**Background**

Small cleanrooms in older buildings need clean, cooled air over single workplaces. These buildings have no chilled water, and no refrigerant pipes may be laid through them. We need a ceiling fan filter unit with its own air conditioning. It draws air from the ceiling void, cools and filters it, and blows it down into the room. The maker is a small sheet-metal firm that builds air-handling equipment.

**Goals**

- At least 0.45 m/s over the filter face with clean filters, adjustable by hand or by the building's 0 to 10 V, 4 to 20 mA or RS-485 signal.
- Air fit for an ISO 5 room.
- At that velocity, supply air at least 3 K cooler than the intake, with the intake at 27 °C and 50% humidity. Cooling must keep running with the void at 35 °C.
- No condensate in the supply air or the room, even with a blocked drain or after months without cooling.
- At most 55 dBA at the workplace.
- The final filter is changed from the room, the prefilter from the void.
- Works cost up to 3,000 dollars.

**Constraints**

- 300 units a year.
- It lies in one bay of a 2 x 4 ft tee grid, 1219 x 610 mm between centres. The next bays hold blank panels, and the void over them is free for service.
- At most 650 mm above the grid, and 90 kg.
- It hangs on four M6 threaded rods, placed to suit the unit. Any diagonal pair must carry it.
- 120 V, 60 Hz, from a 20 A outlet; at most 16 A continuous.
- The drain in the void takes a 1/2 inch hose. The void is ventilated and takes the waste heat.
- The firm's presses draw nothing wider than 400 mm, and it will pay for only a few small production tools.

**Design reasoning**

**How much of the air to cool**

I start from the filter. A 1210 x 600 mm foot sits on the tees, and after the frame and seal the open filter face is 1075 x 465 mm, or 0.50 m². At 0.45 m/s that takes 0.225 m³/s, about 810 m³/h. Cooling this air by 3 K takes 0.225 x 1.2 x 1005 x 3 = 0.81 kW of sensible heat, and drying comes on top. A small R32 circuit of about 1.8 kW in all is the right size.

The obvious layout sends all the air through the evaporator. The coil that fits is 275 x 174 mm, and the full flow would cross it at 4.7 m/s, which carries drops off the fins. So I cool only a part. About 270 m³/h passes the coil at 1.6 m/s, and the rest bypasses it. A divider keeps the cold discharge away from the cooler's intake, and a short duct takes it across to mix ahead of the blower.

**Fitting it under 650 mm**

The blower section needs 500 mm: filter, plenum, wheel, inlet and motor lie one above the other. The cooler is 286 mm high. Stood on top, it would bring the unit to 786 mm, which is over the limit. Instead I cut the housing down to a step 165 mm high and 419 mm long and stand the cooler there, with its front inside the housing and its condenser outside. The filter still runs the full length under the step. Two fillers and a rail close the gap round the cooler. With these and the cover off, its four foot screws out and its drain hose and two plugs pulled off, it lifts out whole.

The wheel is forward-curved, 280 mm across, and turns at up to 1250 rpm. Its rim runs at π x 0.28 x 1250/60 = 18 m/s. I expect up to 340 Pa from it, against some 170 Pa in both clean filters. A backward-curved wheel gives roughly half the pressure at the same tip speed, so it would have to turn about 1.4 times as fast, and the noise limit speaks against that. The motor gives 1.9 N m, which at 131 rad/s is 249 W. It stands on four rubber mounts, with two cross beams under the deck.

Blown straight down, the air would strike one patch of the filter. Two curved guides and a baffle under the wheel lead it outward, round both ends of the baffle through gaps of 65 mm, into a plenum over the whole filter. Foam lines the baffle, the facing walls, the step and the cover against noise.

**Sealing toward the room**

A firm gasket round the filter, 3.2 m long and 12 mm wide, would need about 1.2 kN at 30 kPa. That is nearly 200 N at each of six clips turned by finger. I use a gel seal, which needs no squeeze: a 1.5 mm knife edge stands 8 mm deep in a 12 mm trough of soft urethane. The 24 screws that hold the base end in closed nuts, so plenum air can't follow their threads. Apart from small fasteners, the parts in the filtered air are aluminium, stainless steel, filter media and polyurethane.

**Water under suction**

I estimate 0.9 litres of condensate an hour. The evaporator lies on the suction side, so its drain would draw air up instead of letting water down. A water trap stops that, but it dries out during months without cooling. I put a silicone duckbill valve on the drain tube's mouth. The water can then stand 35 mm higher in the tray than in the sump before a probe stops the compressor, and 35 mm of water balances 340 Pa. The sump has its own probe.

The outlet, a 13 mm tail for the 1/2 inch hose, holds the sump at 7 mm deep. The condenser fan's slinger ring runs 6.5 mm above the sump's floor, so it just skims the water and throws it on the condenser. The compressor runs only while the blower's tachometer shows the wheel turning.

**Hanging it up**

If the cover carried the rods, it could not come off in service. So a 2 mm S355 channel lies under the flanges of both sides and carries two threaded bosses, and the cover slides up the rods. With the weight on a diagonal pair, I put 420 N on one boss. It stands 95 mm from the end stud in a span of 570 mm, which gives 33 N m. At the section through the boss hole that is about 150 MPa, against a yield of 355. At the full 90 kg it would be about 176. The other two points are closed rivet nuts through the step and a beam.

**Making 300 a year**

Most pieces are laser-cut and folded. The housing's outer panels are mostly 1.2 mm DC01 with powder. Inside I mostly use galvanised sheet without paint, which saves a coating step and gives bare metal for earthing. The cooler's pan is 440 mm wide, too wide for our presses to draw, so it is folded from 1 mm sheet and welded, then painted. As it stands wet, it also needs zinc plating under the paint, which isn't in the model yet.

Money for tools goes where folding can't do the job. The knife and filter rails are two extrusions. The cooler's two fan wheels are moulded in PP-GF30, and the condenser fan takes its slinger ring in the same shot. The inlet rings are spun. Drip tray, scroll and outlet duct are milled from rigid foam, which insulates by itself and needs no mould. The front cover is vacuum-formed ABS.

The coils are 7 mm copper hairpins, laced loose through aluminium fins and expanded. At 50 bar the stress is highest in the belled mouths, 0.35 mm thick: 5 x 7.45/(2 x 0.35) = 53 MPa, about a quarter of soft copper's strength.

I buy the motors, compressor, filter media, breakers, connectors and sensors.

The deck, with scroll and mains box, is riveted into the step, sides and end wall. Knife frame and base go on from below. The blower is lowered in, then the cooler, finished and charged on the bench. Divider, cables, fillers, rail and cover follow, then the control panel and the filters.

**Against the brief**

- Grid: met; the foot is 1210 x 600 mm in a bay of 1219 x 610.
- Height: met. The housing is 500 mm, and about 550 with the cord coiled on top as delivered, against 650.
- Mass: met by estimate, at 70 kg against 90. Sheet and copper may bring it near 80, still within the limit.
- Rods: to be tested. The channel holds by the sum above; the flanges that it bears on and the step's nuts need a pull test.
- Face velocity: to be tested. The wheel's top pressure is about twice the clean filters' need, before losses in the passages.
- Speed signals: provided for on the fan card; to be tested.
- ISO 5: to be tested with a scan of each filter.
- Cooling: about 1.15 kW sensible gives 4 K by calculation, of which the blower's shaft power can take back 0.9 K, and its motor's losses more. That heat may be 1.15 - 0.81 = 0.34 kW at most, so the margin is thin. The motor's input at 0.45 m/s must be worked out; the cooling is to be tested, as is running at 35 °C. In damp air at 40 °C I expect the pressure switch to cycle the compressor.
- Condensate: two probes and the valve provide for it; to be tested with the hose blocked.
- Noise: to be tested.
- Current: met; 4.2 + 5.5 + 0.1 = 9.8 A against 16.
- Filter changes: met. The final filter comes down into the room once the grille's six screws are out and six clips are turned. The prefilter slides 780 mm out over the next bay.
- Tools: not shown to be few and small. Besides dies, moulds and formers for the parts above, the fins need a press die, the hairpins an expander and the blower wheel a staking tool. These must be priced; if they cost too much, the coils must be bought finished.
- Cost: not costed; parts and hours must be summed against 3,000 dollars before release. Unpainted inner sheet, the folded pan and the milled foam serve it.

Some weak spots stay open. The condenser warms the void that the unit breathes from, so the buyer must confirm that the ventilation carries off its 2.3 kW. A prefilter clogged to 250 Pa, with the final filter's 110, takes more than the wheel can give, so it must be changed before then; it needs a gauge to show when, which the model lacks. The wiring has 28 harnesses, over an hour of handwork per unit. The speed knob stands 18 mm past the foot and the cord's gland 27 mm, and the cord bows out about 100 mm, all over the next bays.

design.py (build123d, millimetres) builds the pieces and their assembly, and ends with product, the parts list, where each made piece names the folder of its shop programs. Its other words: bodies: what moves as one, the first standing still; joins: how the copies of a body hold; joints: a tree, each at 0 in the pose drawn; order: each copy with the way it comes from, and how far; show: about six seconds of the product at work; stands: false if it is held, hung or bolted down; mounted: what a wall, door or bench holds; in_place: wound, tied or threaded where it sits; yearly: how many are made in a year; spec: the ratings, loads, sizes and flows of such a product; drives: what moves each axis; tools: tool points with their payload; harnesses: wires and cables with their ends, holds and runs, cut to length. Part 1 of 7:

FILE: design.py
"""Air-conditioning fan filter unit for a 2 x 4 ft cleanroom ceiling grid.

Air comes in through a prefilter in the rear side. A window-type cooler on the step chills a part of it, and the blower
presses the mixture round a baffle and down through a gel-sealed HEPA filter, which is changed from the room below.

The origin is the middle of the footprint, on the grid. Panels that share rows of holes are drawn about it;
repeated, turned and bought pieces about their own seat.
"""

import math
from itertools import accumulate, product as combinations_of

from build123d import *


# ---------------------------------------------------------------- sizes

# Stock; every fold has an inside radius of one thickness
SHEET = 1.2  # housing and decks
THIN = 1.0  # cooler
ALU = 1.5  # base, rails, inlet ring
STRAP = 2.0  # motor mounts, hanger channel, clips
BEND, THIN_BEND, ALU_BEND = 2 * SHEET, 2 * THIN, 2 * ALU  # outside radii
LIP_R, LIP_FLAT = 2.5, 0.5  # the lip of a spun ring: its radius in thicknesses, and its flat
RELIEF, FOLD_GAP = 2, 3  # a flange stops this short of an edge, and of another fold
BREAK = 0.4  # chamfer on turned ends

# Foam, at its free thickness; the gaskets are squeezed by 25 to 40%
TAPE, TAPE_GAP = 1.5, 1.0  # free and squeezed
SEAL, SEAL_WIDTH = 3, 26
SIDE_SEAL = (20, 4.5)  # beside the cooler: width and thickness
SILL_SEAL, SILL_SEAL_X = (36, 18), 189  # under it
COVER_TAPE, COVER_TAPE_INSET = 25, 2
STOP_WASHER_D = 10  # one lies in the tape at each screw, and the cover clamps down on it
LINING = 6  # against noise and sweating
COVER_LINING_X, COVER_LINING_LENGTH = -157, 615
BAFFLE_LINING_LENGTH, STEP_LINING_WIDTH, WALL_LINING_HEIGHT = 372, 462, 80

# Holes
RIVET_HOLE, SMALL_RIVET_HOLE = 4.9, 4.1  # blind rivets 4.8 and 4
PILOT, SMALL_PILOT, SMALL_CLEAR = 3.2, 2.7, 3.8  # tapping screws 4.2 and 3.5
CLEAR_3, CLEAR_4, CLEAR_5, CLEAR_6, CLEAR_8 = 3.2, 4.5, 5.5, 6.6, 8.5
TAP_DRILL_4 = 3.3
CLINCH_4, CLINCH_5, CLINCH_6 = 5.4, 6.4, 8.7  # self-clinching nuts
BLIND_4, BLIND_DEPTH = 6.4, 7.5  # those with a closed end, and their thread above the sheet
STANDOFF_3, STANDOFF_4 = 4.2, 7.1  # self-clinching standoffs
STUD_4 = 4  # self-clinching studs
GROMMET_HOLE, BULKHEAD_GROMMET_HOLE = 16, 20
SPLIT_GROMMET_HOLE = 25  # passes each sensor's plug beside the leads of the others
TIE_MOUNT_HOLE, GLAND_PLAY = 4.8, 0.2

# Thicknesses of what lies under screws and nuts
WASHER, WIDE_WASHER, WAVE_WASHER, TOOTHED_WASHER, NYLON_WASHER = 1.6, 1.5, 0.5, 0.5, 1
LUG, SENSOR_LUG, P_CLIP, WELD_FLANGE = 1, 2, 1.5, 1

# Housing; the caulk in its seams is left off
LENGTH, WIDTH, HEIGHT = 1210, 600, 500
END, SIDE = LENGTH / 2, WIDTH / 2
INNER_END, INNER_SIDE = END - SHEET, SIDE - SHEET
FOOT_Z = 53  # its lower edge, on the base
STEP_X, STEP_Z = 186, 165  # the riser, and the deck that the cooler stands on
RIM_Z = HEIGHT - SHEET - TAPE_GAP  # under the cover's tape
DECK_X, DECK_Z = -5, 300  # the blower deck's end and top
FLANGE, EDGE = 28, 15  # width of a flange; its fasteners from the corner
BETWEEN = SIDE - FLANGE - 1  # half the room between the flanges of the sides
OPENING = 224  # half the gap between the fillers
RAIL_X, RAIL_Z, RAIL_LIP = 213, 453, 8  # the channel over the cooler
RAIL_SCREW_Y, RAIL_SCREW_Z = OPENING - 8, 476
GLAND_X, GLAND_Z, GLAND_HOLE = -535, 318, 20.2
PORT_X, PORT_Z, PORT_HOLE = -33, 314, 22
TAB, TAB_HOLE = 22, 12  # feet of what stands on the deck; their fasteners from the fold
PARTITION_LAP = 24  # the step deck's upstand against the blower deck
FILLER_TAB = (17, 26)  # behind the rail

# Rows of fasteners in the housing: first, last and count
RIVET_LOW, END_RIVET_Y = FOOT_Z + FLANGE / 2, SIDE - FLANGE / 2
COVER_SIDE_ROW, COVER_END_ROW = (EDGE - END, STEP_X - EDGE, 4), (-215, 215, 3)
DECK_ROW, DECK_LEG_ROW = (-593, -33, 5), (RIVET_LOW, 273, 3)
STEP_ROW, FILLER_ROW = (204, 588, 4), (175, 484, 4)
TALL_END_ROW, DECK_END_ROW = (RIVET_LOW, 483, 5), (-200, 200, 4)
PARTITION_ROW, PARTITION_RIVET_Z = (-240, 240, 4), STEP_Z + 13

# Hanging points, for M6 threaded rods; the cover slides up them
HANGER_TOP, HANGER_STEP = (-490, 190), (567, 260)
HANGER_HOLE, HANGER_THREAD = 9, (-4, -14)  # of the rivet nuts in the step

# What carries the hanging points and the cooler's weight into the sides
CHANNEL_WIDTH, CHANNEL_DEPTH, CHANNEL_END = 44, 15, SIDE - 3.5
CHANNEL_Z, CHANNEL_STUD_PITCH = RIM_Z - SHEET, 18
BOSS_D, BOSS_SPIGOT = 12, 7
BOSS_HEAD_D, BOSS_HEAD = 20, 6
BEAM_WIDTH, BEAM_DEPTH, BEAM_END = 30, 20, SIDE - 5
BEAM_PITCH, BEAM_COUNT, BEAM_PLAY = 172, 3, 2

# Base; insets are from its outside
BASE_Z, BASE_TOP = TAPE, FOOT_Z - TAPE_GAP - ALU
BASE_JOINT = 2
BASE_RIM, BASE_FLANGE = 15, 30  # its lower and upper flange
BASE_SCREW, BASE_PITCH, BASE_SCREW_COUNTS = 20, 155, (8, 4)  # inset, pitch, and how many along a side and an end
BASE_SCREW_HOLE, BASE_WASHER = 6, 1  # each screw floats 1 in base and knife frame, under a wide washer
BASE_LINK = 2 * BASE_PITCH  # the brake can't close a half with two long legs, so a straight link fills the rear
SPLICE_LENGTH, SPLICE_HEIGHT = 50, 42  # behind each joint
BRACKET_X, BRACKET_PITCH, BRACKET_RIVET_Z = 304, 51, 26.5  # the pairs of rivets
BRACKET_LENGTH, BRACKET_HEIGHT, BRACKET_REACH = 76, 22, 41.5  # their edges centre the filter

# Knife edge and HEPA filter
KNIFE, KNIFE_Z, KNIFE_HEEL = 50, 22, 4  # inset and height of the edge; inset of its flange
BASE_TAPE = (6, 26)  # insets of its edges
TEST_PORT_INSET = 37
FILTER_Z, FILTER_DEPTH, FILTER_LIP = 14, 53, 10
TROUGH, TROUGH_HEIGHT, GEL_Z = 12, 20, 30
FILTER_OUT, FILTER_IN = KNIFE - TROUGH / 2 - ALU, KNIFE + TROUGH / 2 + ALU
KEY_LEG, KEY_WALL, KEY_LENGTH = 30, 2, 30
MEDIA, POTTING, END_POTTING, POTTED = 0.5, 6, 3, 4  # the pleats' ends stand this deep in the potting
PACK_SIZE = (LENGTH - 2 * (FILTER_IN + END_POTTING), WIDTH - 2 * (FILTER_IN + POTTING - POTTED), 48)
PLEATS = 160  # at twice their pitch
CLIP_INSET, CLIP_REACH, CLIP_WIDTH = 27, 27, 16

# Face grille
GRILLE_INSET, GRILLE_RIM = 17, 8.5
GRILLE_POST, GRILLE_SCREW_OFFSET = 10, 28  # its standoffs: length, and distance from the clips
GRILLE_Z = FILTER_Z + ALU - GRILLE_POST - THIN
GRILLE_SLOT, GRILLE_PITCH, GRILLE_COUNT = (40, 5), (47, 12), (23, 39)

# Blower wheel and inlet ring
BLOWER_X = -305
WHEEL_D, WHEEL_Z, WHEEL_HEIGHT = 280, 180, 98
BLADES, BLADE_DEPTH, BLADE_R = 36, 20, 16
BLADE_TIP, BLADE_SHOULDER = WHEEL_D / 2 - 1, 5
BLADE_LEAD, BLADE_HEAD = 1.5, (2.2, 0.6)  # a tab's tapered tip; its width and height once staked
BLADE_TURN = 3.5  # degrees from the set screw, whose key passes between two blades
DISH_DEPTH, DISH_RADII, DISH_BEND = 30, (20, 108), 10  # the cone that stiffens the disc, from its crown to its foot
HUB_D, HUB_HEIGHT, HUB_CHAMFER = 32, 24, 0.5
HUB_BORE = 12.75  # a 0.502 inch reamer; slides on a 1/2 inch NEMA shaft with 0.05 to 0.08 of play
HUB_Z = WHEEL_Z + DISH_DEPTH
HUB_SPIGOT, HUB_DROP = 24, 3
SET_SCREW_Z, SET_SCREW_LENGTH = 14, 12
DOG_D, DOG_LENGTH, DIMPLE_D, DIMPLE_DEPTH = 4, 3, 4.2, 2  # its point, and the seat for that in the shaft's flat
THROAT_D, BELL_R, RING_DROP = 232, 12, 19
RING_D, RING_SCREW_R, RING_SCREW_COUNT = 334, 157, 6
RING_SCREW_TURN = -6  # degrees; their nuts lie clear of the scroll and the beams
DECK_HOLE = 294  # the wheel lifts out through it

# Blower motor, NEMA 48 frame, and its mount
MOTOR_D, MOTOR_Z, MOTOR_HEIGHT = 143, 316, 136
SHAFT_D, SHAFT_FLAT = 12.7, 5.2
MOTOR_SOCKET = (-MOTOR_D / 2 - 8, 15, 109)  # from its seat
MOTOR_SOCKET_SIZES = ((10, 9.5), (7.3, 6.5))  # across and deep: Mini-Fit 2 x 2 for its power, Micro-Fit 2 x 2 for its signals
BAND_Z, BAND_HEIGHT, BAND_WRAP = 345, 40, 336
BAND_GAP, BAND_BOLT_R, BAND_EAR = 8, 84, 11
ISOLATOR_D, ISOLATOR_HEIGHT, ISOLATOR_PLATE, ISOLATOR_STUD = 30, 10, 2, 18
ISOLATOR_OFFSET, ISOLATOR_ASIDE = 164, 15  # from the wheel's axis in x and y; from the web of its arm
ISOLATOR_AT = (math.sqrt(2 * ISOLATOR_OFFSET ** 2 - ISOLATOR_ASIDE ** 2), ISOLATOR_ASIDE)  # along and across an arm
ARM_SKEW = math.degrees(math.atan2(ISOLATOR_ASIDE, ISOLATOR_AT[0]))
ARM_COUNT, ARM_Z = 4, DECK_Z + ISOLATOR_HEIGHT
ARM_FOOT, ARM_DEPTH, ARM_ARCH = (30, 31), 30, 12  # length and width of its foot; its height there; the air under it
MOTOR_LEDGE_R = 56  # the reach of the arms under the motor

# Scroll and baffle
BAFFLE_Z, BAFFLE_LENGTH, BAFFLE_WIDTH = 171, 456, 540
GUIDE_HEIGHT = DECK_Z - SHEET - BAFFLE_Z
CUTOFF, GUIDE_Y, GUIDE_TAIL = (157, -34), 222, -215  # from the wheel's axis
GUIDE_RADII = (14, 205)
TONGUE, TONGUE_ANGLE = 95, 45
TONGUE_POST, TAIL_POST = 72, -150  # where the posts stand along a guide
GUIDE_POST_WIDTH, GUIDE_POST_FOOT, GUIDE_RIVET_PITCH = 30, 26, 70

# Intake
PREFILTER_SIZE, PREFILTER_PLEATS = (746, 44, 177), 30
PULL_TAB = (25, 70, 0.4)  # width, length and thickness
INLET_X, INLET_Z = (-585, 127), (312, 468)
INLET_LIGHTS, INLET_POST, INLET_CORNER = 4, 12, 6
GUARD_Y, GUARD_TOP, GUARD_END, GUARD_ACCESS = 253, 480, 144, 14
GUARD_SLOT, GUARD_PITCH, GUARD_COUNT = (84, 8), (90, 12), (8, 13)
GUARD_ROW, GUARD_SCREW_Z = (INLET_X[0] + 40, INLET_X[1] - 40, INLET_LIGHTS), GUARD_TOP + 9
DOOR_Z, DOOR_HEIGHT = 390, 200
DOOR_HINGE_Y, DOOR_SCREW_Y = GUARD_Y - 42, GUARD_Y - 16
DOOR_SEAL_WIDTH = SIDE - GUARD_Y + 8
HINGE_LENGTH, LEAF, LEAF_WIDTH, KNUCKLE_R = 120, 1.8, 21, 3
HINGE_RIVET, HINGE_RIVET_PITCH = 14, 80
CORNER = 4  # radius of doors, panels and their openings

# Divider and cold duct
DIVIDER_X, DIVIDER_END = -85, 170
DIVIDER_SCREW_Y = (-260, -120, 140)
DIVIDER_RELIEF = (-40, 60)  # no foot beside the inlet ring
DUCT_LAP, DUCT_GAP = 4, 4  # round the outlet; to the front cover
DUCT_FLANGE, DUCT_RIVET, DUCT_ROW = 23, 11, (-100, 100, 3)
WRAP_WIDTH = 85

# Mains box
MAINS_X, MAINS_Y, MAINS_TOP = -505, -45, 476
MAINS_RIVET_Y = (-240, -95)
MAINS_ROW_Z, DIN_Y, TRANSFORMER_Y = 380, -208, -105
DIN_WIDTH, DIN_BACK, DIN_DEPTH = 35, 27, 7.5  # top-hat rail, EN 60715
DIN_LENGTH, DIN_SCREW = 125, 56.5
BRIDGE_HEIGHT, BRIDGE_WIDTH, BRIDGE_FOOT = 26, 40, 16  # under the rail; brings the breakers' noses through the panel
TERMINAL = (6.2, 47.7, 31.5, 33.4, 42)  # width, height and depth; height and depth of the nose
BREAKER = (17.8, 85, 44, 45, 68)
END_STOP = (8, 45, 20, 30, 28)
WIRE_ENTRY = 8
BUSBAR_LEVEL, BUSBAR_COVER = 43, (4.5, 14)  # the comb over the breakers: its distance from the rail; its cover's thickness and height
BUSBAR, BUSBAR_HEIGHT, BUSBAR_PRONG = 1.5, 7, 12
TRANSFORMER_SCREW, TRANSFORMER_TAG = 30, (8, 27, 27)
MAINS_STUD_Y, MAINS_STUD_Z = (-250, -190), 452  # earth studs
BOND_X, BOND_AT = -545, (-582, 432)  # the cover's earth bond: on the cover, and on the box
SIDE_BOND, WALL_BOND = (-285, 410), (-170, 468)  # on the painted front side and end wall, which close the box
ROOF_BOND_X, ROOF_BOND_Y = -560, (SIDE_BOND[0], -215)  # where their leads end

# Wiring
FEED_D, FAN_LEAD_D, SIGNAL_D, SENSOR_D = 8, 6, 6, 3  # over the sheath
FEED_GLAND, SIGNAL_GLAND = (16, 8, 19, 23), (12, 6, 14, 20)  # thread and its length, across flats, height
FEED_GLAND_NUT, SIGNAL_GLAND_NUT = (22, 5), (15, 3)  # across flats, height
FEED_EXITS, SIGNAL_EXITS = ((-572, 320), (-537, 320)), ((-556, 419), (-524, 458))  # from the mains box, to cooler and blower
FEED_LANE, SIGNAL_LANE = (FEED_EXITS[0][0], 228), (-544, 200)  # to the cooler: x along the end wall, and y along the guard
LANE_CLIP_Y, LANE_CLIP_ROW = 110, (-480, -120, 4)  # their P-clips on the deck
CLIP_SCREW = 8  # a P-clip's screw, from its bore
LEAD_CLIP_AT = (96, 440)  # the P-clip on the cooler's bulkhead
TIE_MOUNT, TIE_MOUNT_BARB = (9, 13, 5), (0.5, 5)  # along the wires, across them and high; its barb's catch and its depth
CORD_TIE_AT, NEUTRAL_TIE_Y, NEUTRAL_TIE_Z = (-284, 385), (-205, -160), 426  # tie mounts on the back of the mains box
SHROUD_TIE_Z, SWITCH_TIE_AT, BRACE_TIE_X = (330, 405), (165, 295), 205  # beside the compressor
RISER_TIE_X, RISER_TIE_Z, TRUNK_TIE_X = 62, (290, 365), (140, 54)  # behind the control box
ROOF_TIE_X, ROOF_TIE_PITCH = 143, 15  # under its roof
LUG_BARRELS, LUG_REACH, LUG_RISE = {"Earth lug": 6, "Small earth lug": 4.5}, 20, 0.2  # their ends from the stud; the air under them
TAG_PITCH, TAG_LENGTH = 16, 9  # 6.3 mm blade terminals

# Control panel
PANEL_Y, PANEL_Z = (-270, -32), (305, 475)
PANEL_LAP, PANEL_SCREW = 15, 8
PANEL_STUD_AT = (-240, 385)
BREAKER_PLAY = 1  # round their noses
SWITCH_AT, SWITCH_CUT, SWITCH_DEPTH, ROCKER_PIVOT = (-238, 438), (30.2, 22.2), 28, 1.1
SOCKET_CUT, ADDRESS_CUT, DISPLAY_CUT = (17, 18), (42, 9), (27, 20)  # RJ45 sockets; mode and address switches; set point
ROOM_CUT = (12, 14)  # for the plug of a wall thermostat's wires
SPINDLE_HOLE, LAMP_HOLE, KEY_HOLE = 8, 3.5, 5
SPINDLE_D, SPINDLE_FLAT = 6, 1.5  # 6 mm D shaft
KNOB_D, KNOB_HEIGHT, KNOB_BORE_DEPTH, KNOB_FLUTES, KNOB_GAP = 15, 16, 13, 18, 1
DIAL_SWEEP, DIAL_TICKS, DIAL_RADII = 270, 11, (9, 12)
TICK_WIDTH, TICK_DEPTH = 0.2, 0.3

# Circuit boards; places are from the middle of each
BOARD, BOARD_POST, BOARD_EDGE, BOARD_CORNER = 1.6, 12, 5, 2
BOARDS_Y, CARD_Z, DISPLAY_Z = -107, 416, 349
FAN_CARD, DISPLAY_BOARD, COOLER_BOARD = (110, 76), (110, 44), (90, 96)
KNOB_AT, CARD_SWITCHES, CARD_SOCKETS = (-32, 14), (20, 20), ((12, -20), (33, -20))
CARD_LAMPS, CARD_JACKS = (((-36, y), (-26, y)) for y in (-12, -24))
CARD_SUPPLY_PLUG, CARD_MOTOR_PLUG, CARD_RUN_PLUG = (-14, 31), (-48, 0), (-18, -32)
DISPLAY_KEYS, DISPLAY_PLUG = ((-32, 0), (32, 0)), (-44, 0)
DISPLAY_RUN_PLUG, DISPLAY_ROOM_PLUG = (-36, 16), (46, 0)
COOLER_DISPLAY_PLUG = (37, -20)
COOLER_SENSOR_PLUGS = {"frost": (37, 8), "air": (37, 18), "tray": (37, 28), "sump": (24, 40), "pressure": (10, 40)}
SENSOR_COLOURS = {"frost": "blue", "air": "white", "tray": "yellow", "sump": "black"}  # of their like plugs and headers
POLE_X, POLE_PITCH, POLE_HEIGHT = -38, 7.62, 22  # the cooler board's terminal block
POLE_USES = ("compressor", "live", "fan", "compressor neutral", "fan neutral", "neutral", "run capacitor", "fan capacitor")
COOLER_POLES = {use: (POLE_X, POLE_PITCH * ((len(POLE_USES) - 1) / 2 - k)) for k, use in enumerate(POLE_USES)}

# Mains cord, as delivered: a bow from the gland to a hank on the cover
CORD_D, CORD_INSIDE = 11, 16  # its sheath reaches this far into the housing
CORD_BOW = ((GLAND_X, -349, GLAND_Z), (-541, -383, 350), (-553, -403, 412), (-562, -382, 470), (-559, -325, 511), (-552, -250, 521))
HANK_AT, HANK_R, HANK_TURNS, HANK_LAY = (-468, -190), 65, 7, 13.1
HANK_START, TIE_ANGLE = 200, -66  # degrees round the hank
BUNDLE_R = HANK_LAY + CORD_D / 2
PLUG_AT, PLUG_WAY, PLUG_LENGTH = (-356, -135, 533), (-0.92, 0.32, -0.15), 57

# Cooler cabinet
COOLER_FRONT, COOLER_REAR, COOLER_SIDE, COOLER_TOP = 24, 418, 221, 451
HEM_X, HEM_Z = 407, STEP_Z + 6  # the lowest part of its sides
SLOT_X, SLOT_LENGTH, SLOT_WIDTH = (259, 351), 78, 8.5
SLOT_TOP, SLOT_PITCH, SLOT_ROWS = 430.5, 14.2, 16
LOW_SLOT_Z, LOW_SLOT_WIDTH = 204, 5
CURTAIN_X, CURTAIN_PITCH, CURTAIN_HOLES = 205, 76, 4  # for a window curtain, left empty
CABINET_SCREWS = ((229, 188), (380, 181))
REAR_FLANGE = {-1: 24, 1: 37}  # the far one covers the return bends
FAR_FLANGE_TAPER = (8, 33)  # it narrows under its ear: by how much, and over what height
CORNER_SLIT = 14  # open at both upper corners, down to the side flanges
EAR_X = COOLER_REAR + 0.1  # the ears fold down over the side flanges with this much play
EAR_Z, EAR_EXTRA, EAR_CORNER = 411, 9, 3
EAR_SCREW, EAR_SCREW_Z = 10, 425
BROW, COIL_TONGUE, COIL_TONGUE_Z = 7, (60, 80), 426  # the top's rear flange; its tongue's width at tip and root
FRONT_FLANGE = 18

# Cooler pan
PAN_FRONT, PAN_REAR, PAN_SIDE = COOLER_FRONT + THIN, COOLER_REAR - 2 * THIN, COOLER_SIDE - THIN
PAN_Z, PAN_RIM, PAN_CORNER = 179, 198, 11
PAN_KNEE_X, PAN_FALL, SUMP_X = 256, 4, (319, 337)
RAMP_X = 324  # where the floor falls to the sump
FLOOR_Z, SUMP_Z, PAN_INSIDE = PAN_Z + THIN, STEP_Z + THIN, PAN_SIDE - THIN
WEIR_Z, WEIR_Y, WEIR_MOUTH = STEP_Z + 20, (-169, 112), (-186, 138)  # the rim drops behind the coil
OVERFLOW_Y, OVERFLOW_DEPTH = (-41, 19), 5
DRAIN_Y, DRAIN_Z, DRAIN_HOLE = 150, 180, 20
SILL_X = (140, 223)

# The sump's outlet, for a 1/2 inch hose, and the level probes of sump and drip tray
WATER_Z, HIGH_WATER_Z = 173, 176  # the outlet holds the first; at the second the compressor is stopped
SPIGOT_X, SPIGOT_D, SPIGOT_BORE, SPIGOT_LENGTH = 352, 13, 11, 30
SPIGOT_Z = WATER_Z + SPIGOT_BORE / 2
PROBE_Y, PROBE_OFFSET, PROBE_REACH, PROBE_SIZE = 113, 18, 32, (20, 20, 8)  # its screw; its body and its tips from that
TRAY_PROBE_X, TRAY_HIGH_WATER_Z = 56, 208  # the tray holds 0.19 l more once the compressor is stopped

# Drip tray, and the brackets that hold the cooler to the step
TRAY_X, TRAY_Y, TRAY_TOP, TRAY_RIM = (PAN_FRONT + 2 * THIN, 90.5), (-218, 134), 218, 4
GUTTER_DEPTHS, GUTTER_R = (19, 15), 4  # at its near and its far end
WELL_X, WELL_END, WELL_Z, WELL_R = (47, 75), -145, 183.5, 10
TRAY_POCKET = (6, 10)  # for the tip of a screw: diameter and depth
DRAIN_TUBE_D, DRAIN_TUBE_Y, DRAIN_TUBE_RUN = 12, -160, ((73, 191), (328, 187), (352, 177))
DRAIN_TUBE_WALL = 0.5
DUCKBILL_CUFF, DUCKBILL_LENGTH, DUCKBILL_WALL, DUCKBILL_LIPS = 10, 20, 0.8, (17, 1.2)  # its lips: width, and gap at rest
DRAIN_SLOT, DRAIN_SLOT_Z = 16, 190  # in what is lowered over the tube: its width, and the middle of its arch
COOLER_BRACKET_X, COOLER_BRACKET_SIZE = 105, (52, 27, 34)
COOLER_BRACKET_SCREW_Z, COOLER_FOOT_SCREW, COOLER_FOOT_PITCH = 189, 18, 34
PAN_SCREW_Z = 190

# Coils: 7 mm tube at 21 mm, in staggered rows
TUBE_D, TUBE_WALL = 7, 0.4
COLLAR_BORE, EXPANDED_WALL = 7.3, 0.38  # the tubes are laced loose, and expanded into the collars
MOUTH_D, MOUTH_TAPER = 7.8, 1  # the same stroke bells each mouth to a socket for 7 mm tube
TUBE_PITCH, ROW_PITCH = 21, 12.7
CROSS_PITCH = math.hypot(ROW_PITCH, TUBE_PITCH / 2)
TUBE_Z = 196
HIGH_TUBE_Z = TUBE_Z + TUBE_PITCH / 2
COIL_Y, COIL_DEPTH = -195, 2 * ROW_PITCH
FIN, FIN_PITCH = 0.15, 1.25
FIN_RIPPLE, FIN_RIB = 1.6, 6  # depth and width of the ribs across the condenser's face
CONDENSER_X, CONDENSER_Z = 387, (168, 446)
CONDENSER_LENGTH, CONDENSER_TUBES, CONDENSER_STACKS = 375, 12, 5
CONDENSER_END = COIL_Y + CONDENSER_LENGTH
CONDENSER_ROWS = ((CONDENSER_X + ROW_PITCH / 2, TUBE_Z), (CONDENSER_X + 1.5 * ROW_PITCH, HIGH_TUBE_Z))  # lowest tube of each row

# Evaporator and tube sheets
EVAPORATOR_X, EVAPORATOR_Z, EVAPORATOR_TUBE_Z = 33, (210, 384), 218
EVAPORATOR_LENGTH, EVAPORATOR_TUBES, EVAPORATOR_STACKS = 275, 8, 4
EVAPORATOR_END = COIL_Y + EVAPORATOR_LENGTH
EVAPORATOR_ROWS = [(EVAPORATOR_X + depth * ROW_PITCH, EVAPORATOR_TUBE_Z + rise * TUBE_PITCH)
                   for depth, rise in ((0.5, 0.5), (1.5, 0), (2.5, 0.5))]  # fed at the last, against the air
EVAPORATOR_FLANGE, EVAPORATOR_SCREW = 19, 11
CONDENSER_SHEET_X, CONDENSER_FLANGE, CONDENSER_FOOT = 366, 18, 15
CONDENSER_SCREW_Y, CONDENSER_SCREW_Z = CONDENSER_END + 8, 182
TUBE_OUT, SOCKET = 10, 6  # a tube's end beyond the fins; the lap of a brazed joint
HAIRPIN_OUT, RETURN_OUT = 4, 5  # the straight before a half turn
CROSSOVER_D, FERRULE = 6, 7  # 7 mm tube would split in the tight turn between rows; a ferrule of this length fills each socket

# Compressor; ports are from its seat
COMPRESSOR_X, COMPRESSOR_Y = 249, 136
COMPRESSOR_D, COMPRESSOR_HEIGHT = 100, 200
COMPRESSOR_FEET_R, COMPRESSOR_FEET_ANGLES, COMPRESSOR_FOOT = 67, (25, 145, 265), 3
MOUNT_HEIGHT, MOUNT_SEAT, MOUNT_BORE = 26, 16, 8
COMPRESSOR_Z = FLOOR_Z + MOUNT_SEAT
DISCHARGE_PORT, SUCTION_PORT, PROCESS_PORT = (22, 22, 216), (51, -59, 192), (51, -44, 184)
TERMINAL_COVER, TERMINAL_COVER_R = (-12, 6), 24

# Refrigerant lines
LINE_D, LINE_WALL, BRAZE_GAP = TUBE_D, 0.6, 0.05
LINE_Y = 210
DISCHARGE_X, DISCHARGE_TOP, DISCHARGE_KNEE_Z = 362, 440, 222
STRAINER_X, STRAINER_LENGTH = 370, 56
BRANCH_D, BRANCH_HEIGHT, BRANCH_LEAN = 6, 16, 12  # the strainer's socket for the pressure switch, and its degrees from upright
PRESSURE_SWITCH_D, PRESSURE_SWITCH_STUB, PRESSURE_SWITCH_HEIGHT = 17, 16, 44
CAPILLARY_D, CAPILLARY_WALL = 2.5, 0.7
COIL_X, COIL_R, COIL_TURNS, COIL_LEAD = 274, 40, 4, 3  # the capillary's coil; 1.53 m in all pass 7 g/s from 31 bar
CAPILLARY_Y, CAPILLARY_RISER, CAPILLARY_BEND = LINE_Y - COIL_TURNS * COIL_LEAD, (140, 118), 16
COIL_PAD, COIL_PAD_CORNER, COIL_PAD_FOLD = (8, 18, 16), 1, 2.5  # butyl, round the turns at both sides and the crown of the coil
STAY_WIDTH, STAY_FOOT, STAY_ARMS = 50, 24, (0, 90, 180)  # the post that they are tied to, and the degrees of its arms
REST_Y, REST_SIZE = 148, (32, 30)  # the foam that grips the capillary at the foot of its riser
CAPILLARY_GRIP = 2  # the slit in that and in the line seal
TIE_WIDTH, TIE_STRAP, TIE_HEAD, TIE_SLOT = 3.6, 1.2, (4.6, 6.4, 6.2), (2.5, 5)
BUSH_HEAD_D, BUSH_HEAD = 8, 4
SUCTION_D, SUCTION_BEND = TUBE_D, 18
SUCTION_Y, SUCTION_RISER, SUCTION_TOP = 117, (191, 94), 430
SLEEVE_BORE, SLEEVE_WALL, SLEEVE_END_X = SUCTION_D + 0.2, 6, 84
PROCESS_LENGTH, PINCH = 56, 10

# Cooler's fan motor, wheel and fan
FAN_Y, FAN_Z = -55, 304
FAN_MOTOR_X, FAN_MOTOR_D, FAN_MOTOR_LENGTH = 250, 96, 76
FAN_MOTOR_PCD, FAN_MOTOR_LUG = 118, 3
SADDLE_WIDTH, SADDLE_SPAN, SADDLE_FEET = 128, 136, 180  # its bracket: across, between the legs and over the feet
FAN_SHAFT, FAN_JOURNAL, FAN_FLAT = 8, 12, 3
FAN_SEAT, FAN_HUB, FAN_THREAD = 95, 22, 11  # along the shaft from its middle: the shoulder, then hub and thread
FAN_BAND_D, FAN_CUP_D, FAN_DEPTH = 248, 76, 32
FAN_D, SLINGER = 263, 2  # over the slinger ring, and its thickness
FAN_BLADES, FAN_ROOT, FAN_TIP = 6, (36, 44, 16), (78, 16, 19)  # chord and angle of a blade, and its middle from the band's edge
COLD_WHEEL_D, COLD_WHEEL_WIDTH, COLD_DISC_D, COLD_RIM = 160, 60, 154, 6
COLD_BLADES, COLD_BLADE_DEPTH, COLD_BLADE_R, COLD_BLADE_WALL = 31, 14, 10, 1.2
MOULD_WALL, DRAFT_ANGLE, ROOT_RADIUS = 2.5, 0.6, 0.8
DRAFT = math.tan(math.radians(DRAFT_ANGLE))
FAN_BOSS, HUB_RIBS, HUB_RIB, HUB_RIB_REACH = 6, 5, 1.5, 24

# Cooler's air guides
INSIDE_TOP = 448
BULKHEAD_X, BULKHEAD_TOP, BULKHEAD_FLANGE, BULKHEAD_BROW = 170, INSIDE_TOP + 1.5, 20, 10
BULKHEAD_SCREW_X = BULKHEAD_X - BULKHEAD_FLANGE / 2
SHAFT_HOLE, SUCTION_SLOT, CAPILLARY_SLOT, LINE_SEAL = 16, 21, 10, 12
SHROUD_X, SHROUD_SCREW_X, SHROUD_SCREW_Z = 340, 375, (250, 410)
SHROUD_GAP, SHROUD_LAP = 4, 22  # water runs under it to the slinger; its roof lies over the coil
ORIFICE_D, ORIFICE_LENGTH, ORIFICE_RIM, ORIFICE_BELL = 235, 8, 264, 4
BRACE_Y, BRACE_Z, BRACE_WIDTH, BRACE_LEGS = 45, 445, 24, (21, 25)
SCROLL_X, SCROLL_Y, SCROLL_DEPTH = 92, (-208, 86), 70
SCROLL_Z, SCROLL_TOP = FLOOR_Z, INSIDE_TOP - 1
SPIRAL = ((89, 65), (99, 0), (116, -90), (129, -135), (145, -180))  # radius and angle, from the tongue on
CHAMBER_Z, CHAMBER_R = (400, 436), 12  # into which the spiral opens
COLD_INLET_D = 132
POST_PLACES = ((-188, 224), (62, 224), (65, 345))
POST_D, POST_LENGTH, POST_TAPPED, POST_DRILLED = 10, BULKHEAD_X - SCROLL_X, 11, 15
OUTLET_Y, OUTLET_Z, OUTLET_R, OUTLET_ROOF = (-185, 70), (390, 430), 10, 9
OUTLET_SIZE = (OUTLET_Y[1] - OUTLET_Y[0], OUTLET_Z[1] - OUTLET_Z[0])

# Cooler's front cover
FRONT_X, FRONT_Y, FRONT_Z = 12, (-COOLER_SIDE, COOLER_SIDE), (PAN_RIM - 2, COOLER_TOP)
FRONT_WALL, FRONT_CORNER, FRONT_DRAFT = 2.1, 4, 5
FRONT_RISE = COOLER_FRONT - FRONT_WALL - FRONT_X
FRONT_FIELD_Y, FRONT_FIELD_Z, FRONT_FIELD_CORNER = 205, (203, 446), 12  # the raised part
FRONT_EDGE_R, FRONT_ROOT_R = 5, 2
FRONT_SLOT, FRONT_SLOT_PITCH, FRONT_SLOT_Z, FRONT_SLOT_ROWS = (82, 9), (89, 14), 219, 12
FRONT_SCREW_Y, FRONT_SCREW_Z = 212, (260, 420)
FRONT_WINDOW = (56, 96)  # for both plugs and the fingers on them

# Cooler's control box and sensors
CONTROL_X, CONTROL_Y, CONTROL_Z = 44, (130, 215), (228, 442)
CONTROL_SCREW_Y, CONTROL_SCREW_Z = (150, 200), (245, 385)
CONTROL_STUD_ROW, CONTROL_STUD_Z = (70, 106, 3), 304  # earth studs for inlet, fan motor and compressor
LID_FLANGE, LID_PLAY = 17, 0.5
LID_SCREW, LID_SCREW_Z = 8, 270
ENTRY_Y, ENTRY_Z = 165, (340, 385)  # the inlet for the feed, and the socket for the signal cable
C14_CUT, C14_DEPTH, C14_TAG_LENGTH, C13_LENGTH = (27.5, 20), 16, 8, 48  # IEC 60320
C14_TAGS = {"live": (-7, -3), "neutral": (7, -3), "earth": (0, 5)}
M12_HOLE, M12_DEPTH, M12_LENGTH = 16.2, 15, 58  # IEC 61076-2-101
BOX_BOND_Y, BOX_BOND_Z, PAN_BOND_Y, CABINET_BOND_Z = (145, 170), 250, 190, 300  # earth studs for the painted pan and cabinet
SENSOR_PASS_Y, SENSOR_ENTRY_Y, SENSOR_Z = 116, 180, 422  # where the sensors' leads pass the bulkhead, and enter the box
LEADS_AT = (185, 425)  # where the leads of both motors pass the bulkhead
COOLER_BOARD_X, COOLER_BOARD_Z = 110, 385
RUN_CAPACITOR_AT, RUN_CAPACITOR_D, RUN_CAPACITOR_HEIGHT = (138, 188), 45, 94
FAN_CAPACITOR_X, FAN_CAPACITOR_Z, FAN_CAPACITOR_SIZE = 84, 262, (50, 37, 25)
FAN_CAPACITOR_TAGS, FAN_CAPACITOR_SCREW, FAN_CAPACITOR_EAR = 24, 31, 2.5
FROST_SENSOR_X = 72
THERMISTOR_Z, THERMISTOR_OFFSET = 323, 13  # its screw, which lies between two tubes; its head from that
THERMISTOR_STEM, THERMISTOR_HEAD = 60, 8

X, Y, Z = Vector(1, 0, 0), Vector(0, 1, 0), Vector(0, 0, 1)
BOTH = (-1, 1)
ABOVE, BELOW = (Align.CENTER, Align.CENTER, Align.MIN), (Align.CENTER, Align.CENTER, Align.MAX)
CUT = Mode.SUBTRACT


# ---------------------------------------------------------------- places

def pair(offset, middle=0):
    return (middle - offset, middle + offset)


def within(limits, margin):
    return (limits[0] + margin, limits[1] - margin)


def row(first, last, count):
    return [first + (last - first) * k / (count - 1) for k in range(count)]


def spokes(count):
    """Evenly spaced angles, half a step off the x axis."""
    return [360 * (k + 0.5) / count for k in range(count)]


def polar(radius, degrees, about=(0, 0)):
    return (about[0] + radius * math.cos(math.radians(degrees)), about[1] + radius * math.sin(math.radians(degrees)))


def seat(point, out, across=None):
    """The place of a part that sits at point, with its z axis along out."""
    return Location(Plane(point, x_dir=across, z_dir=out))


def seats(xs, ys, zs, out):
    """A row or grid of seats; each coordinate is one value or several."""
    return [seat(point, out) for point in combinations_of(*(v if isinstance(v, (list, tuple)) else [v] for v in (xs, ys, zs)))]


def raised(places, by):
    return [place * Pos(0, 0, by) for place in places]


def behind(places, depth):
    """Seats on the far side of a stack, facing the other way."""
    return [place * Pos(0, 0, -depth) * Rot(180, 0, 0) for place in places]


def every(sets):
    return [place for places in sets.values() for place in places]


def both_sides(sets, *names):
    return [place for name in names for way in BOTH for place in sets[name, way]]


def board_holes(size):
    return [Pos(x, y) for x in pair(size[0] / 2 - BOARD_EDGE) for y in pair(size[1] / 2 - BOARD_EDGE)]


def coil_tubes(rows, count):
    return [(x, z + k * TUBE_PITCH) for x, z in rows for k in range(count)]


def coil_links(rows, y, first, count):
    """Seats of the U-shaped tubes that join each second pair of neighbours in a row."""
    return [seat((x, y, z + (k + 0.5) * TUBE_PITCH), Y, Z) for x, z in rows for k in range(first, count - 1, 2)]


def coil_stacks(x, end, z, count):
    return [seat((x, y, z), -Y, X) for y in row(end, COIL_Y, count + 1)[:-1]]


def coil_crossings(rows, y, count):
    """Seats of the bends from each row to the next, at the top and the bottom in turn."""
    places = []
    for neighbours, level in zip(zip(rows, rows[1:]), (count - 1, 0)):
        one, other = (Vector(x, y, z + level * TUBE_PITCH) for x, z in neighbours)
        places.append(seat((one + other) / 2, Y, other - one))
    return places


def on_suction_run(x):
    """A point of the suction line's level run, from the evaporator to its riser."""
    (start, z), (end, y) = EVAPORATOR_ROWS[0], SUCTION_RISER
    return Vector(x, SUCTION_Y + (y - SUCTION_Y) * (x - start) / (end - start), z)


def gutter_floor(y):
    (near, far), (deep, shallow) = GUTTER_Y, GUTTER_DEPTHS
    return TRAY_TOP - deep + (deep - shallow) * (y - near) / (far - near)


# Housing
HALVES = [Rot(0, 0, 0), Rot(0, 0, 180)]
CHANNEL = Pos(HANGER_TOP[0], 0, CHANNEL_Z)
BOSS_HOLES = seats(0, pair(HANGER_TOP[1]), -STRAP, Z)
HANGER_BOSSES = [CHANNEL * hole for hole in BOSS_HOLES]
HANGER_NUTS = seats(HANGER_STEP[0], pair(HANGER_STEP[1]), STEP_Z, Z)
BEAMS = [Pos(HANGER_STEP[0] - k * BEAM_PITCH, 0, STEP_Z - SHEET) for k in range(BEAM_COUNT)]
SIDE_GASKETS = [seat((STEP_X - BEND - SIDE_SEAL[0] / 2, way * COOLER_SIDE, (STEP_Z + RAIL_Z) / 2), way * Y, X) for way in BOTH]
WALL_LININGS = [seat((x, 0, WHEEL_Z + WHEEL_HEIGHT / 2), out, Y) for x, out in ((DECK_X - SHEET, -X), (-INNER_END, X))]
GLAND = seat((GLAND_X, -SIDE, GLAND_Z), -Y, X)
CORD_GRIP, CORD_END = GLAND * Pos(0, 0, 8), GLAND * Pos(0, 0, -CORD_INSIDE)
PLUG = seat(PLUG_AT, PLUG_WAY)
PORT = seat((PORT_X, -SIDE, PORT_Z), -Y)

# Base and filter
BASE_SCREW_X, BASE_SCREW_Y = (row(*pair(BASE_PITCH * (count - 1) / 2), count) for count in BASE_SCREW_COUNTS)
LONG_KNIFE_HOLES = seats(BASE_SCREW_X, BASE_SCREW, BASE_TOP + ALU, Z)
SHORT_KNIFE_HOLES = seats(BASE_SCREW_Y, BASE_SCREW, BASE_TOP + ALU, Z)
SHORT_KNIVES = [half * Pos(END, 0) * Rot(0, 0, 90) for half in HALVES]
TEST_PORT = Pos(BASE_PITCH, TEST_PORT_INSET, BASE_TOP + ALU)
TEST_PORTS = [knife * TEST_PORT for knife in SHORT_KNIVES]  # for the plenum's pressure, and to sample the test aerosol
SPLICES = [seat((x, way * (SIDE - ALU), (BASE_Z + BASE_TOP) / 2), -way * Y, X)
           for way, joints in ((-1, [0]), (1, pair(BASE_LINK / 2))) for x in joints]
BRACKETS = [half * Pos(x, y, FILTER_Z) * Rot(0, 0, turn)
            for half in HALVES for x, y, turn in ((BRACKET_X, -SIDE, 0), (END, 0, 90), (BRACKET_X, SIDE, 180))]
BRACKET_HOLES = seats(pair(BRACKET_PITCH / 2), 0, BRACKET_RIVET_Z - FILTER_Z, -Y)
CLIPS = [bracket * Pos(0, CLIP_INSET) for bracket in BRACKETS]
GRILLE_POSTS = behind([bracket * Pos(GRILLE_SCREW_OFFSET, CLIP_INSET) for bracket in BRACKETS], -ALU)
FILTER_KEYS = [half * Pos(FILTER_IN - ALU - END, way * (SIDE - FILTER_IN + ALU), FILTER_Z + FILTER_DEPTH) * Rot(0, 0, turn)
               for half in HALVES for way, turn in ((-1, 0), (1, -90))]

# Blower and air path
BLOWER = Pos(BLOWER_X, 0, 0)
WHEEL = BLOWER * Pos(0, 0, WHEEL_Z)
HUB = BLOWER * Pos(0, 0, HUB_Z)
RING = BLOWER * Pos(0, 0, DECK_Z)
CAGE = WHEEL * Rot(0, 0, BLADE_TURN)
MOTOR_SOCKETS = [seat((MOTOR_SOCKET[0], y, MOTOR_SOCKET[2]), -X, Y) for y in pair(MOTOR_SOCKET[1])]
BLOWER_BEAMS = [RING * Pos(0, y, -SHEET) * Rot(0, 0, 90) for y in pair(ISOLATOR_OFFSET)]
ARMS = [BLOWER * Rot(0, 0, turn - ARM_SKEW) * Pos(0, 0, ARM_Z) for turn in spokes(ARM_COUNT)]
ISOLATORS = [arm * Pos(*ISOLATOR_AT, -ISOLATOR_HEIGHT) for arm in ARMS]
RING_SCREW_HOLES = [Pos(*polar(RING_SCREW_R, RING_SCREW_TURN + 360 * k / RING_SCREW_COUNT), ALU) for k in range(RING_SCREW_COUNT)]
BAND_BOLT = seat((BLOWER_X + BAND_BOLT_R, BAND_GAP / 2 + STRAP, BAND_Z + BAND_HEIGHT / 2), Y)
GUIDES = [BLOWER * half * Pos(0, 0, BAFFLE_Z) for half in HALVES]

POSTS_ON_GUIDE = [Pos(*polar(TONGUE_POST, TONGUE_ANGLE, CUTOFF)) * Rot(0, 0, TONGUE_ANGLE), Pos(TAIL_POST, GUIDE_Y)]
POSTS = [guide * post for guide in GUIDES for post in POSTS_ON_GUIDE]
POST_WEB_HOLES = seats(0, -SHEET, pair(GUIDE_RIVET_PITCH / 2, GUIDE_HEIGHT / 2), -Y)
POST_FOOT_HOLE = seat((0, EDGE, -SHEET), -Z)
POST_HEAD_HOLE = seat((0, EDGE, GUIDE_HEIGHT + SHEET), Z)
PREFILTER = Pos(GUARD_END - PREFILTER_SIZE[0], GUARD_Y + SHEET, DECK_Z + SHEET) * Pos(Vector(PREFILTER_SIZE) / 2)
HINGE = Pos(-END - KNUCKLE_R, DOOR_HINGE_Y, DOOR_Z)
DOOR_SCREW = seat((-END - LEAF - SHEET, DOOR_SCREW_Y, DOOR_Z), -X)
DUCT = Pos(DIVIDER_X, sum(OUTLET_Y) / 2, sum(OUTLET_Z) / 2)
DUCT_HALVES = [DUCT, DUCT * Rot(180, 0, 0)]
DUCT_WIDTH, DUCT_HEIGHT = (size + 2 * DUCT_LAP for size in OUTLET_SIZE)
DUCT_LENGTH = FRONT_X - DUCT_GAP - DIVIDER_X
DUCT_HOLES = seats(-SHEET, row(*DUCT_ROW), DUCT_HEIGHT / 2 + DUCT_RIVET, -X)

# Mains box and control panel
PANEL_FACE = -END - SHEET
CARD_SEAT = seat((PANEL_FACE, BOARDS_Y, CARD_Z), -X, -Y)
DISPLAY_SEAT = seat((PANEL_FACE, BOARDS_Y, DISPLAY_Z), -X, -Y)
SWITCH = seat((PANEL_FACE, *SWITCH_AT), -X, Z)
DIAL = CARD_SEAT * Pos(*KNOB_AT)
TICKS = [DIAL * Rot(0, 0, turn) for turn in row(*pair(DIAL_SWEEP / 2), DIAL_TICKS)]
POT = DIAL * Pos(0, 0, -BOARD_POST)
DIN_RAIL = seat((MAINS_X - SHEET - BRIDGE_HEIGHT, DIN_Y, MAINS_ROW_Z), -X, Y)
TRANSFORMER = seat((MAINS_X - SHEET, TRANSFORMER_Y, MAINS_ROW_Z), -X, Y)
RAIL_ROW = {"near stop": END_STOP[0], "live": TERMINAL[0], **dict.fromkeys(("earth", "neutral"), 2 * TERMINAL[0]),
            **dict.fromkeys(("cooler", "blower", "control"), BREAKER[0]), "far stop": END_STOP[0]}
ON_RAIL = {use: DIN_RAIL * Pos(end - (RAIL_ROW[use] + sum(RAIL_ROW.values())) / 2, 0)
           for use, end in zip(RAIL_ROW, accumulate(RAIL_ROW.values()))}
COMB = ON_RAIL["blower"] * seat((0, -BREAKER[1] / 2, BUSBAR_LEVEL), -Y, X)
FEED_GLANDS, SIGNAL_GLANDS = ([seat((x, MAINS_Y, z), Y, X) for x, z in exits] for exits in (FEED_EXITS, SIGNAL_EXITS))
CABLE_CLIPS, SIGNAL_CLIPS = ([seat((x, LANE_CLIP_Y, DECK_Z), Z, -Y), *[Pos(along, y, DECK_Z) for along in row(*LANE_CLIP_ROW)]]
                             for x, y in (FEED_LANE, SIGNAL_LANE))

# Cooler
DRAIN = seat((PAN_REAR, DRAIN_Y, DRAIN_Z), X)
SPIGOT = seat((SPIGOT_X, PAN_SIDE, SPIGOT_Z), Y)
SUMP_PROBE = seat((SHROUD_X, PROBE_Y, HIGH_WATER_Z + PROBE_REACH), -X, -Y)
TRAY_PROBE = seat((TRAY_PROBE_X, CONTROL_Y[0], TRAY_HIGH_WATER_Z + PROBE_REACH), -Y, X)
THERMISTOR = seat((PAN_FRONT + THIN, EVAPORATOR_END + EVAPORATOR_SCREW, THERMISTOR_Z), -X, -Y)
GUTTER_X, GUTTER_Y = within(TRAY_X, TRAY_RIM), within(TRAY_Y, TRAY_RIM)
DRAIN_START, DRAIN_KNEE, DRAIN_MOUTH = (Vector(x, DRAIN_TUBE_Y, z) for x, z in DRAIN_TUBE_RUN)
TRAY_OUTLET = seat(DRAIN_START, DRAIN_KNEE - DRAIN_START) * Pos(0, 0, TRAY_X[1] - DRAIN_START.X)
DUCKBILL = seat(DRAIN_MOUTH, DRAIN_MOUTH - DRAIN_KNEE, Y)
COMPRESSOR = Pos(COMPRESSOR_X, COMPRESSOR_Y, COMPRESSOR_Z)
COMPRESSOR_FEET = [polar(COMPRESSOR_FEET_R, turn) for turn in COMPRESSOR_FEET_ANGLES]
MOUNTS = [COMPRESSOR * Pos(*foot, -MOUNT_SEAT) for foot in COMPRESSOR_FEET]
FIN_STACKS = {
    "condenser": coil_stacks(CONDENSER_X, CONDENSER_END, CONDENSER_Z[0], CONDENSER_STACKS),
    "evaporator": coil_stacks(EVAPORATOR_X, EVAPORATOR_END, EVAPORATOR_Z[0], EVAPORATOR_STACKS),
}
RETURN_BENDS = {
    "condenser": coil_links(CONDENSER_ROWS, CONDENSER_END + TUBE_OUT, 1, CONDENSER_TUBES),
    "evaporator": coil_links(EVAPORATOR_ROWS, EVAPORATOR_END + TUBE_OUT, 1, EVAPORATOR_TUBES),
}
CROSSOVERS = {
    "condenser": coil_crossings(CONDENSER_ROWS, CONDENSER_END + TUBE_OUT, CONDENSER_TUBES),
    "evaporator": coil_crossings(EVAPORATOR_ROWS, EVAPORATOR_END + TUBE_OUT, EVAPORATOR_TUBES),
}
FERRULES = {coil: [place * Pos(x, 0, -SOCKET) for place in places for x in pair(CROSS_PITCH / 2)] for coil, places in CROSSOVERS.items()}
HAIRPINS = {
    "condenser": coil_links(CONDENSER_ROWS, COIL_Y, 0, CONDENSER_TUBES),
    "evaporator": coil_links(EVAPORATOR_ROWS, COIL_Y, 0, EVAPORATOR_TUBES),
}
FEED_BUSH = seat((EVAPORATOR_ROWS[-1][0], EVAPORATOR_END + TUBE_OUT, EVAPORATOR_ROWS[-1][1] + (EVAPORATOR_TUBES - 1) * TUBE_PITCH), Y)
STRAINER = seat((STRAINER_X, LINE_Y, TUBE_Z), -X, Z.rotate(Axis.X, BRANCH_LEAN))
BRANCH = seat((BRANCH_HEIGHT, 0, STRAINER_LENGTH / 2), X)
PRESSURE_SWITCH = STRAINER * BRANCH
CAPILLARY_COIL = Pos(COIL_X, (LINE_Y + CAPILLARY_Y) / 2, TUBE_Z + COIL_R)
COIL_TIES = [CAPILLARY_COIL * Rot(0, -turn, 0) * Pos(COIL_R, 0, 0) for turn in STAY_ARMS]
ROTOR = seat((FAN_MOTOR_X, FAN_Y, FAN_Z), -X, Y)
SCROLL_POSTS = [seat((SCROLL_X, y, z), X) for y, z in POST_PLACES]
FRONT_SLOTS = [(y, FRONT_SLOT_Z + k * FRONT_SLOT_PITCH[1])
               for y in row(*pair(FRONT_SLOT_PITCH[0], sum(OUTLET_Y) / 2), 3) for k in range(FRONT_SLOT_ROWS)]
COOLER_BOARD_SEAT = seat((COOLER_BOARD_X, CONTROL_Y[0], COOLER_BOARD_Z), Y, -X)
RUN_CAPACITOR = Pos(*RUN_CAPACITOR_AT, CONTROL_Z[0] + THIN)
FAN_CAPACITOR = seat((FAN_CAPACITOR_X, CONTROL_Y[0] + THIN, FAN_CAPACITOR_Z), Y, Z)
POWER_INLET, SIGNAL_SOCKET = (seat((CONTROL_X, ENTRY_Y, z), -X, -Y) for z in ENTRY_Z)
FROST_SENSOR = seat(on_suction_run(FROST_SENSOR_X), Z, on_suction_run(1) - on_suction_run(0))
FAN_LEAD_CLIP = seat((BULKHEAD_X + THIN, *LEAD_CLIP_AT), X, -Y)
BULKHEAD_GROMMET = seat((BULKHEAD_X + THIN, *LEADS_AT), X, Y)

# Fasteners, in sets by what they hold; each piece takes its holes from these
TALL_END_Z = {-1: row(*TALL_END_ROW), 1: [z for z in row(*TALL_END_ROW) if z < DECK_Z]}
RIVETS = {
    "guide": [post * hole for post in POSTS for hole in POST_WEB_HOLES],
    "baffle": [post * POST_FOOT_HOLE for post in POSTS],
    "post": [post * POST_HEAD_HOLE for post in POSTS],
    "mains box": seats(MAINS_X - TAB_HOLE, MAINS_RIVET_Y, DECK_Z - SHEET, -Z),
    "partition": seats(DECK_X + SHEET, row(*PARTITION_ROW), PARTITION_RIVET_Z, X),
    **{("deck", way): [*seats(row(*DECK_ROW), way * SIDE, DECK_Z - EDGE, way * Y),
                       *seats(DECK_X - FLANGE / 2, way * SIDE, row(*DECK_LEG_ROW), way * Y)] for way in BOTH},
    **{("step", way): seats(row(*STEP_ROW), way * SIDE, STEP_Z - EDGE, way * Y) for way in BOTH},
    **{("low end", way): seats(END, way * END_RIVET_Y, (RIVET_LOW, STEP_Z - EDGE), X) for way in BOTH},
    **{("tall end", way): seats(-END, way * END_RIVET_Y, TALL_END_Z[way], -X) for way in BOTH},
    "deck end": seats(-END, row(*DECK_END_ROW), DECK_Z - EDGE, -X),
    "duct": [half * hole for half in DUCT_HALVES for hole in DUCT_HOLES],
}
SMALL_RIVETS = {
    "bracket": [bracket * hole for bracket in BRACKETS for hole in BRACKET_HOLES],
    "hinge": seats(-END - LEAF, DOOR_HINGE_Y - HINGE_RIVET, pair(HINGE_RIVET_PITCH / 2, DOOR_Z), -X),
}
SHROUD_SIDES = {-1: COIL_Y - 2 * THIN, 1: CONDENSER_END + 2 * THIN}
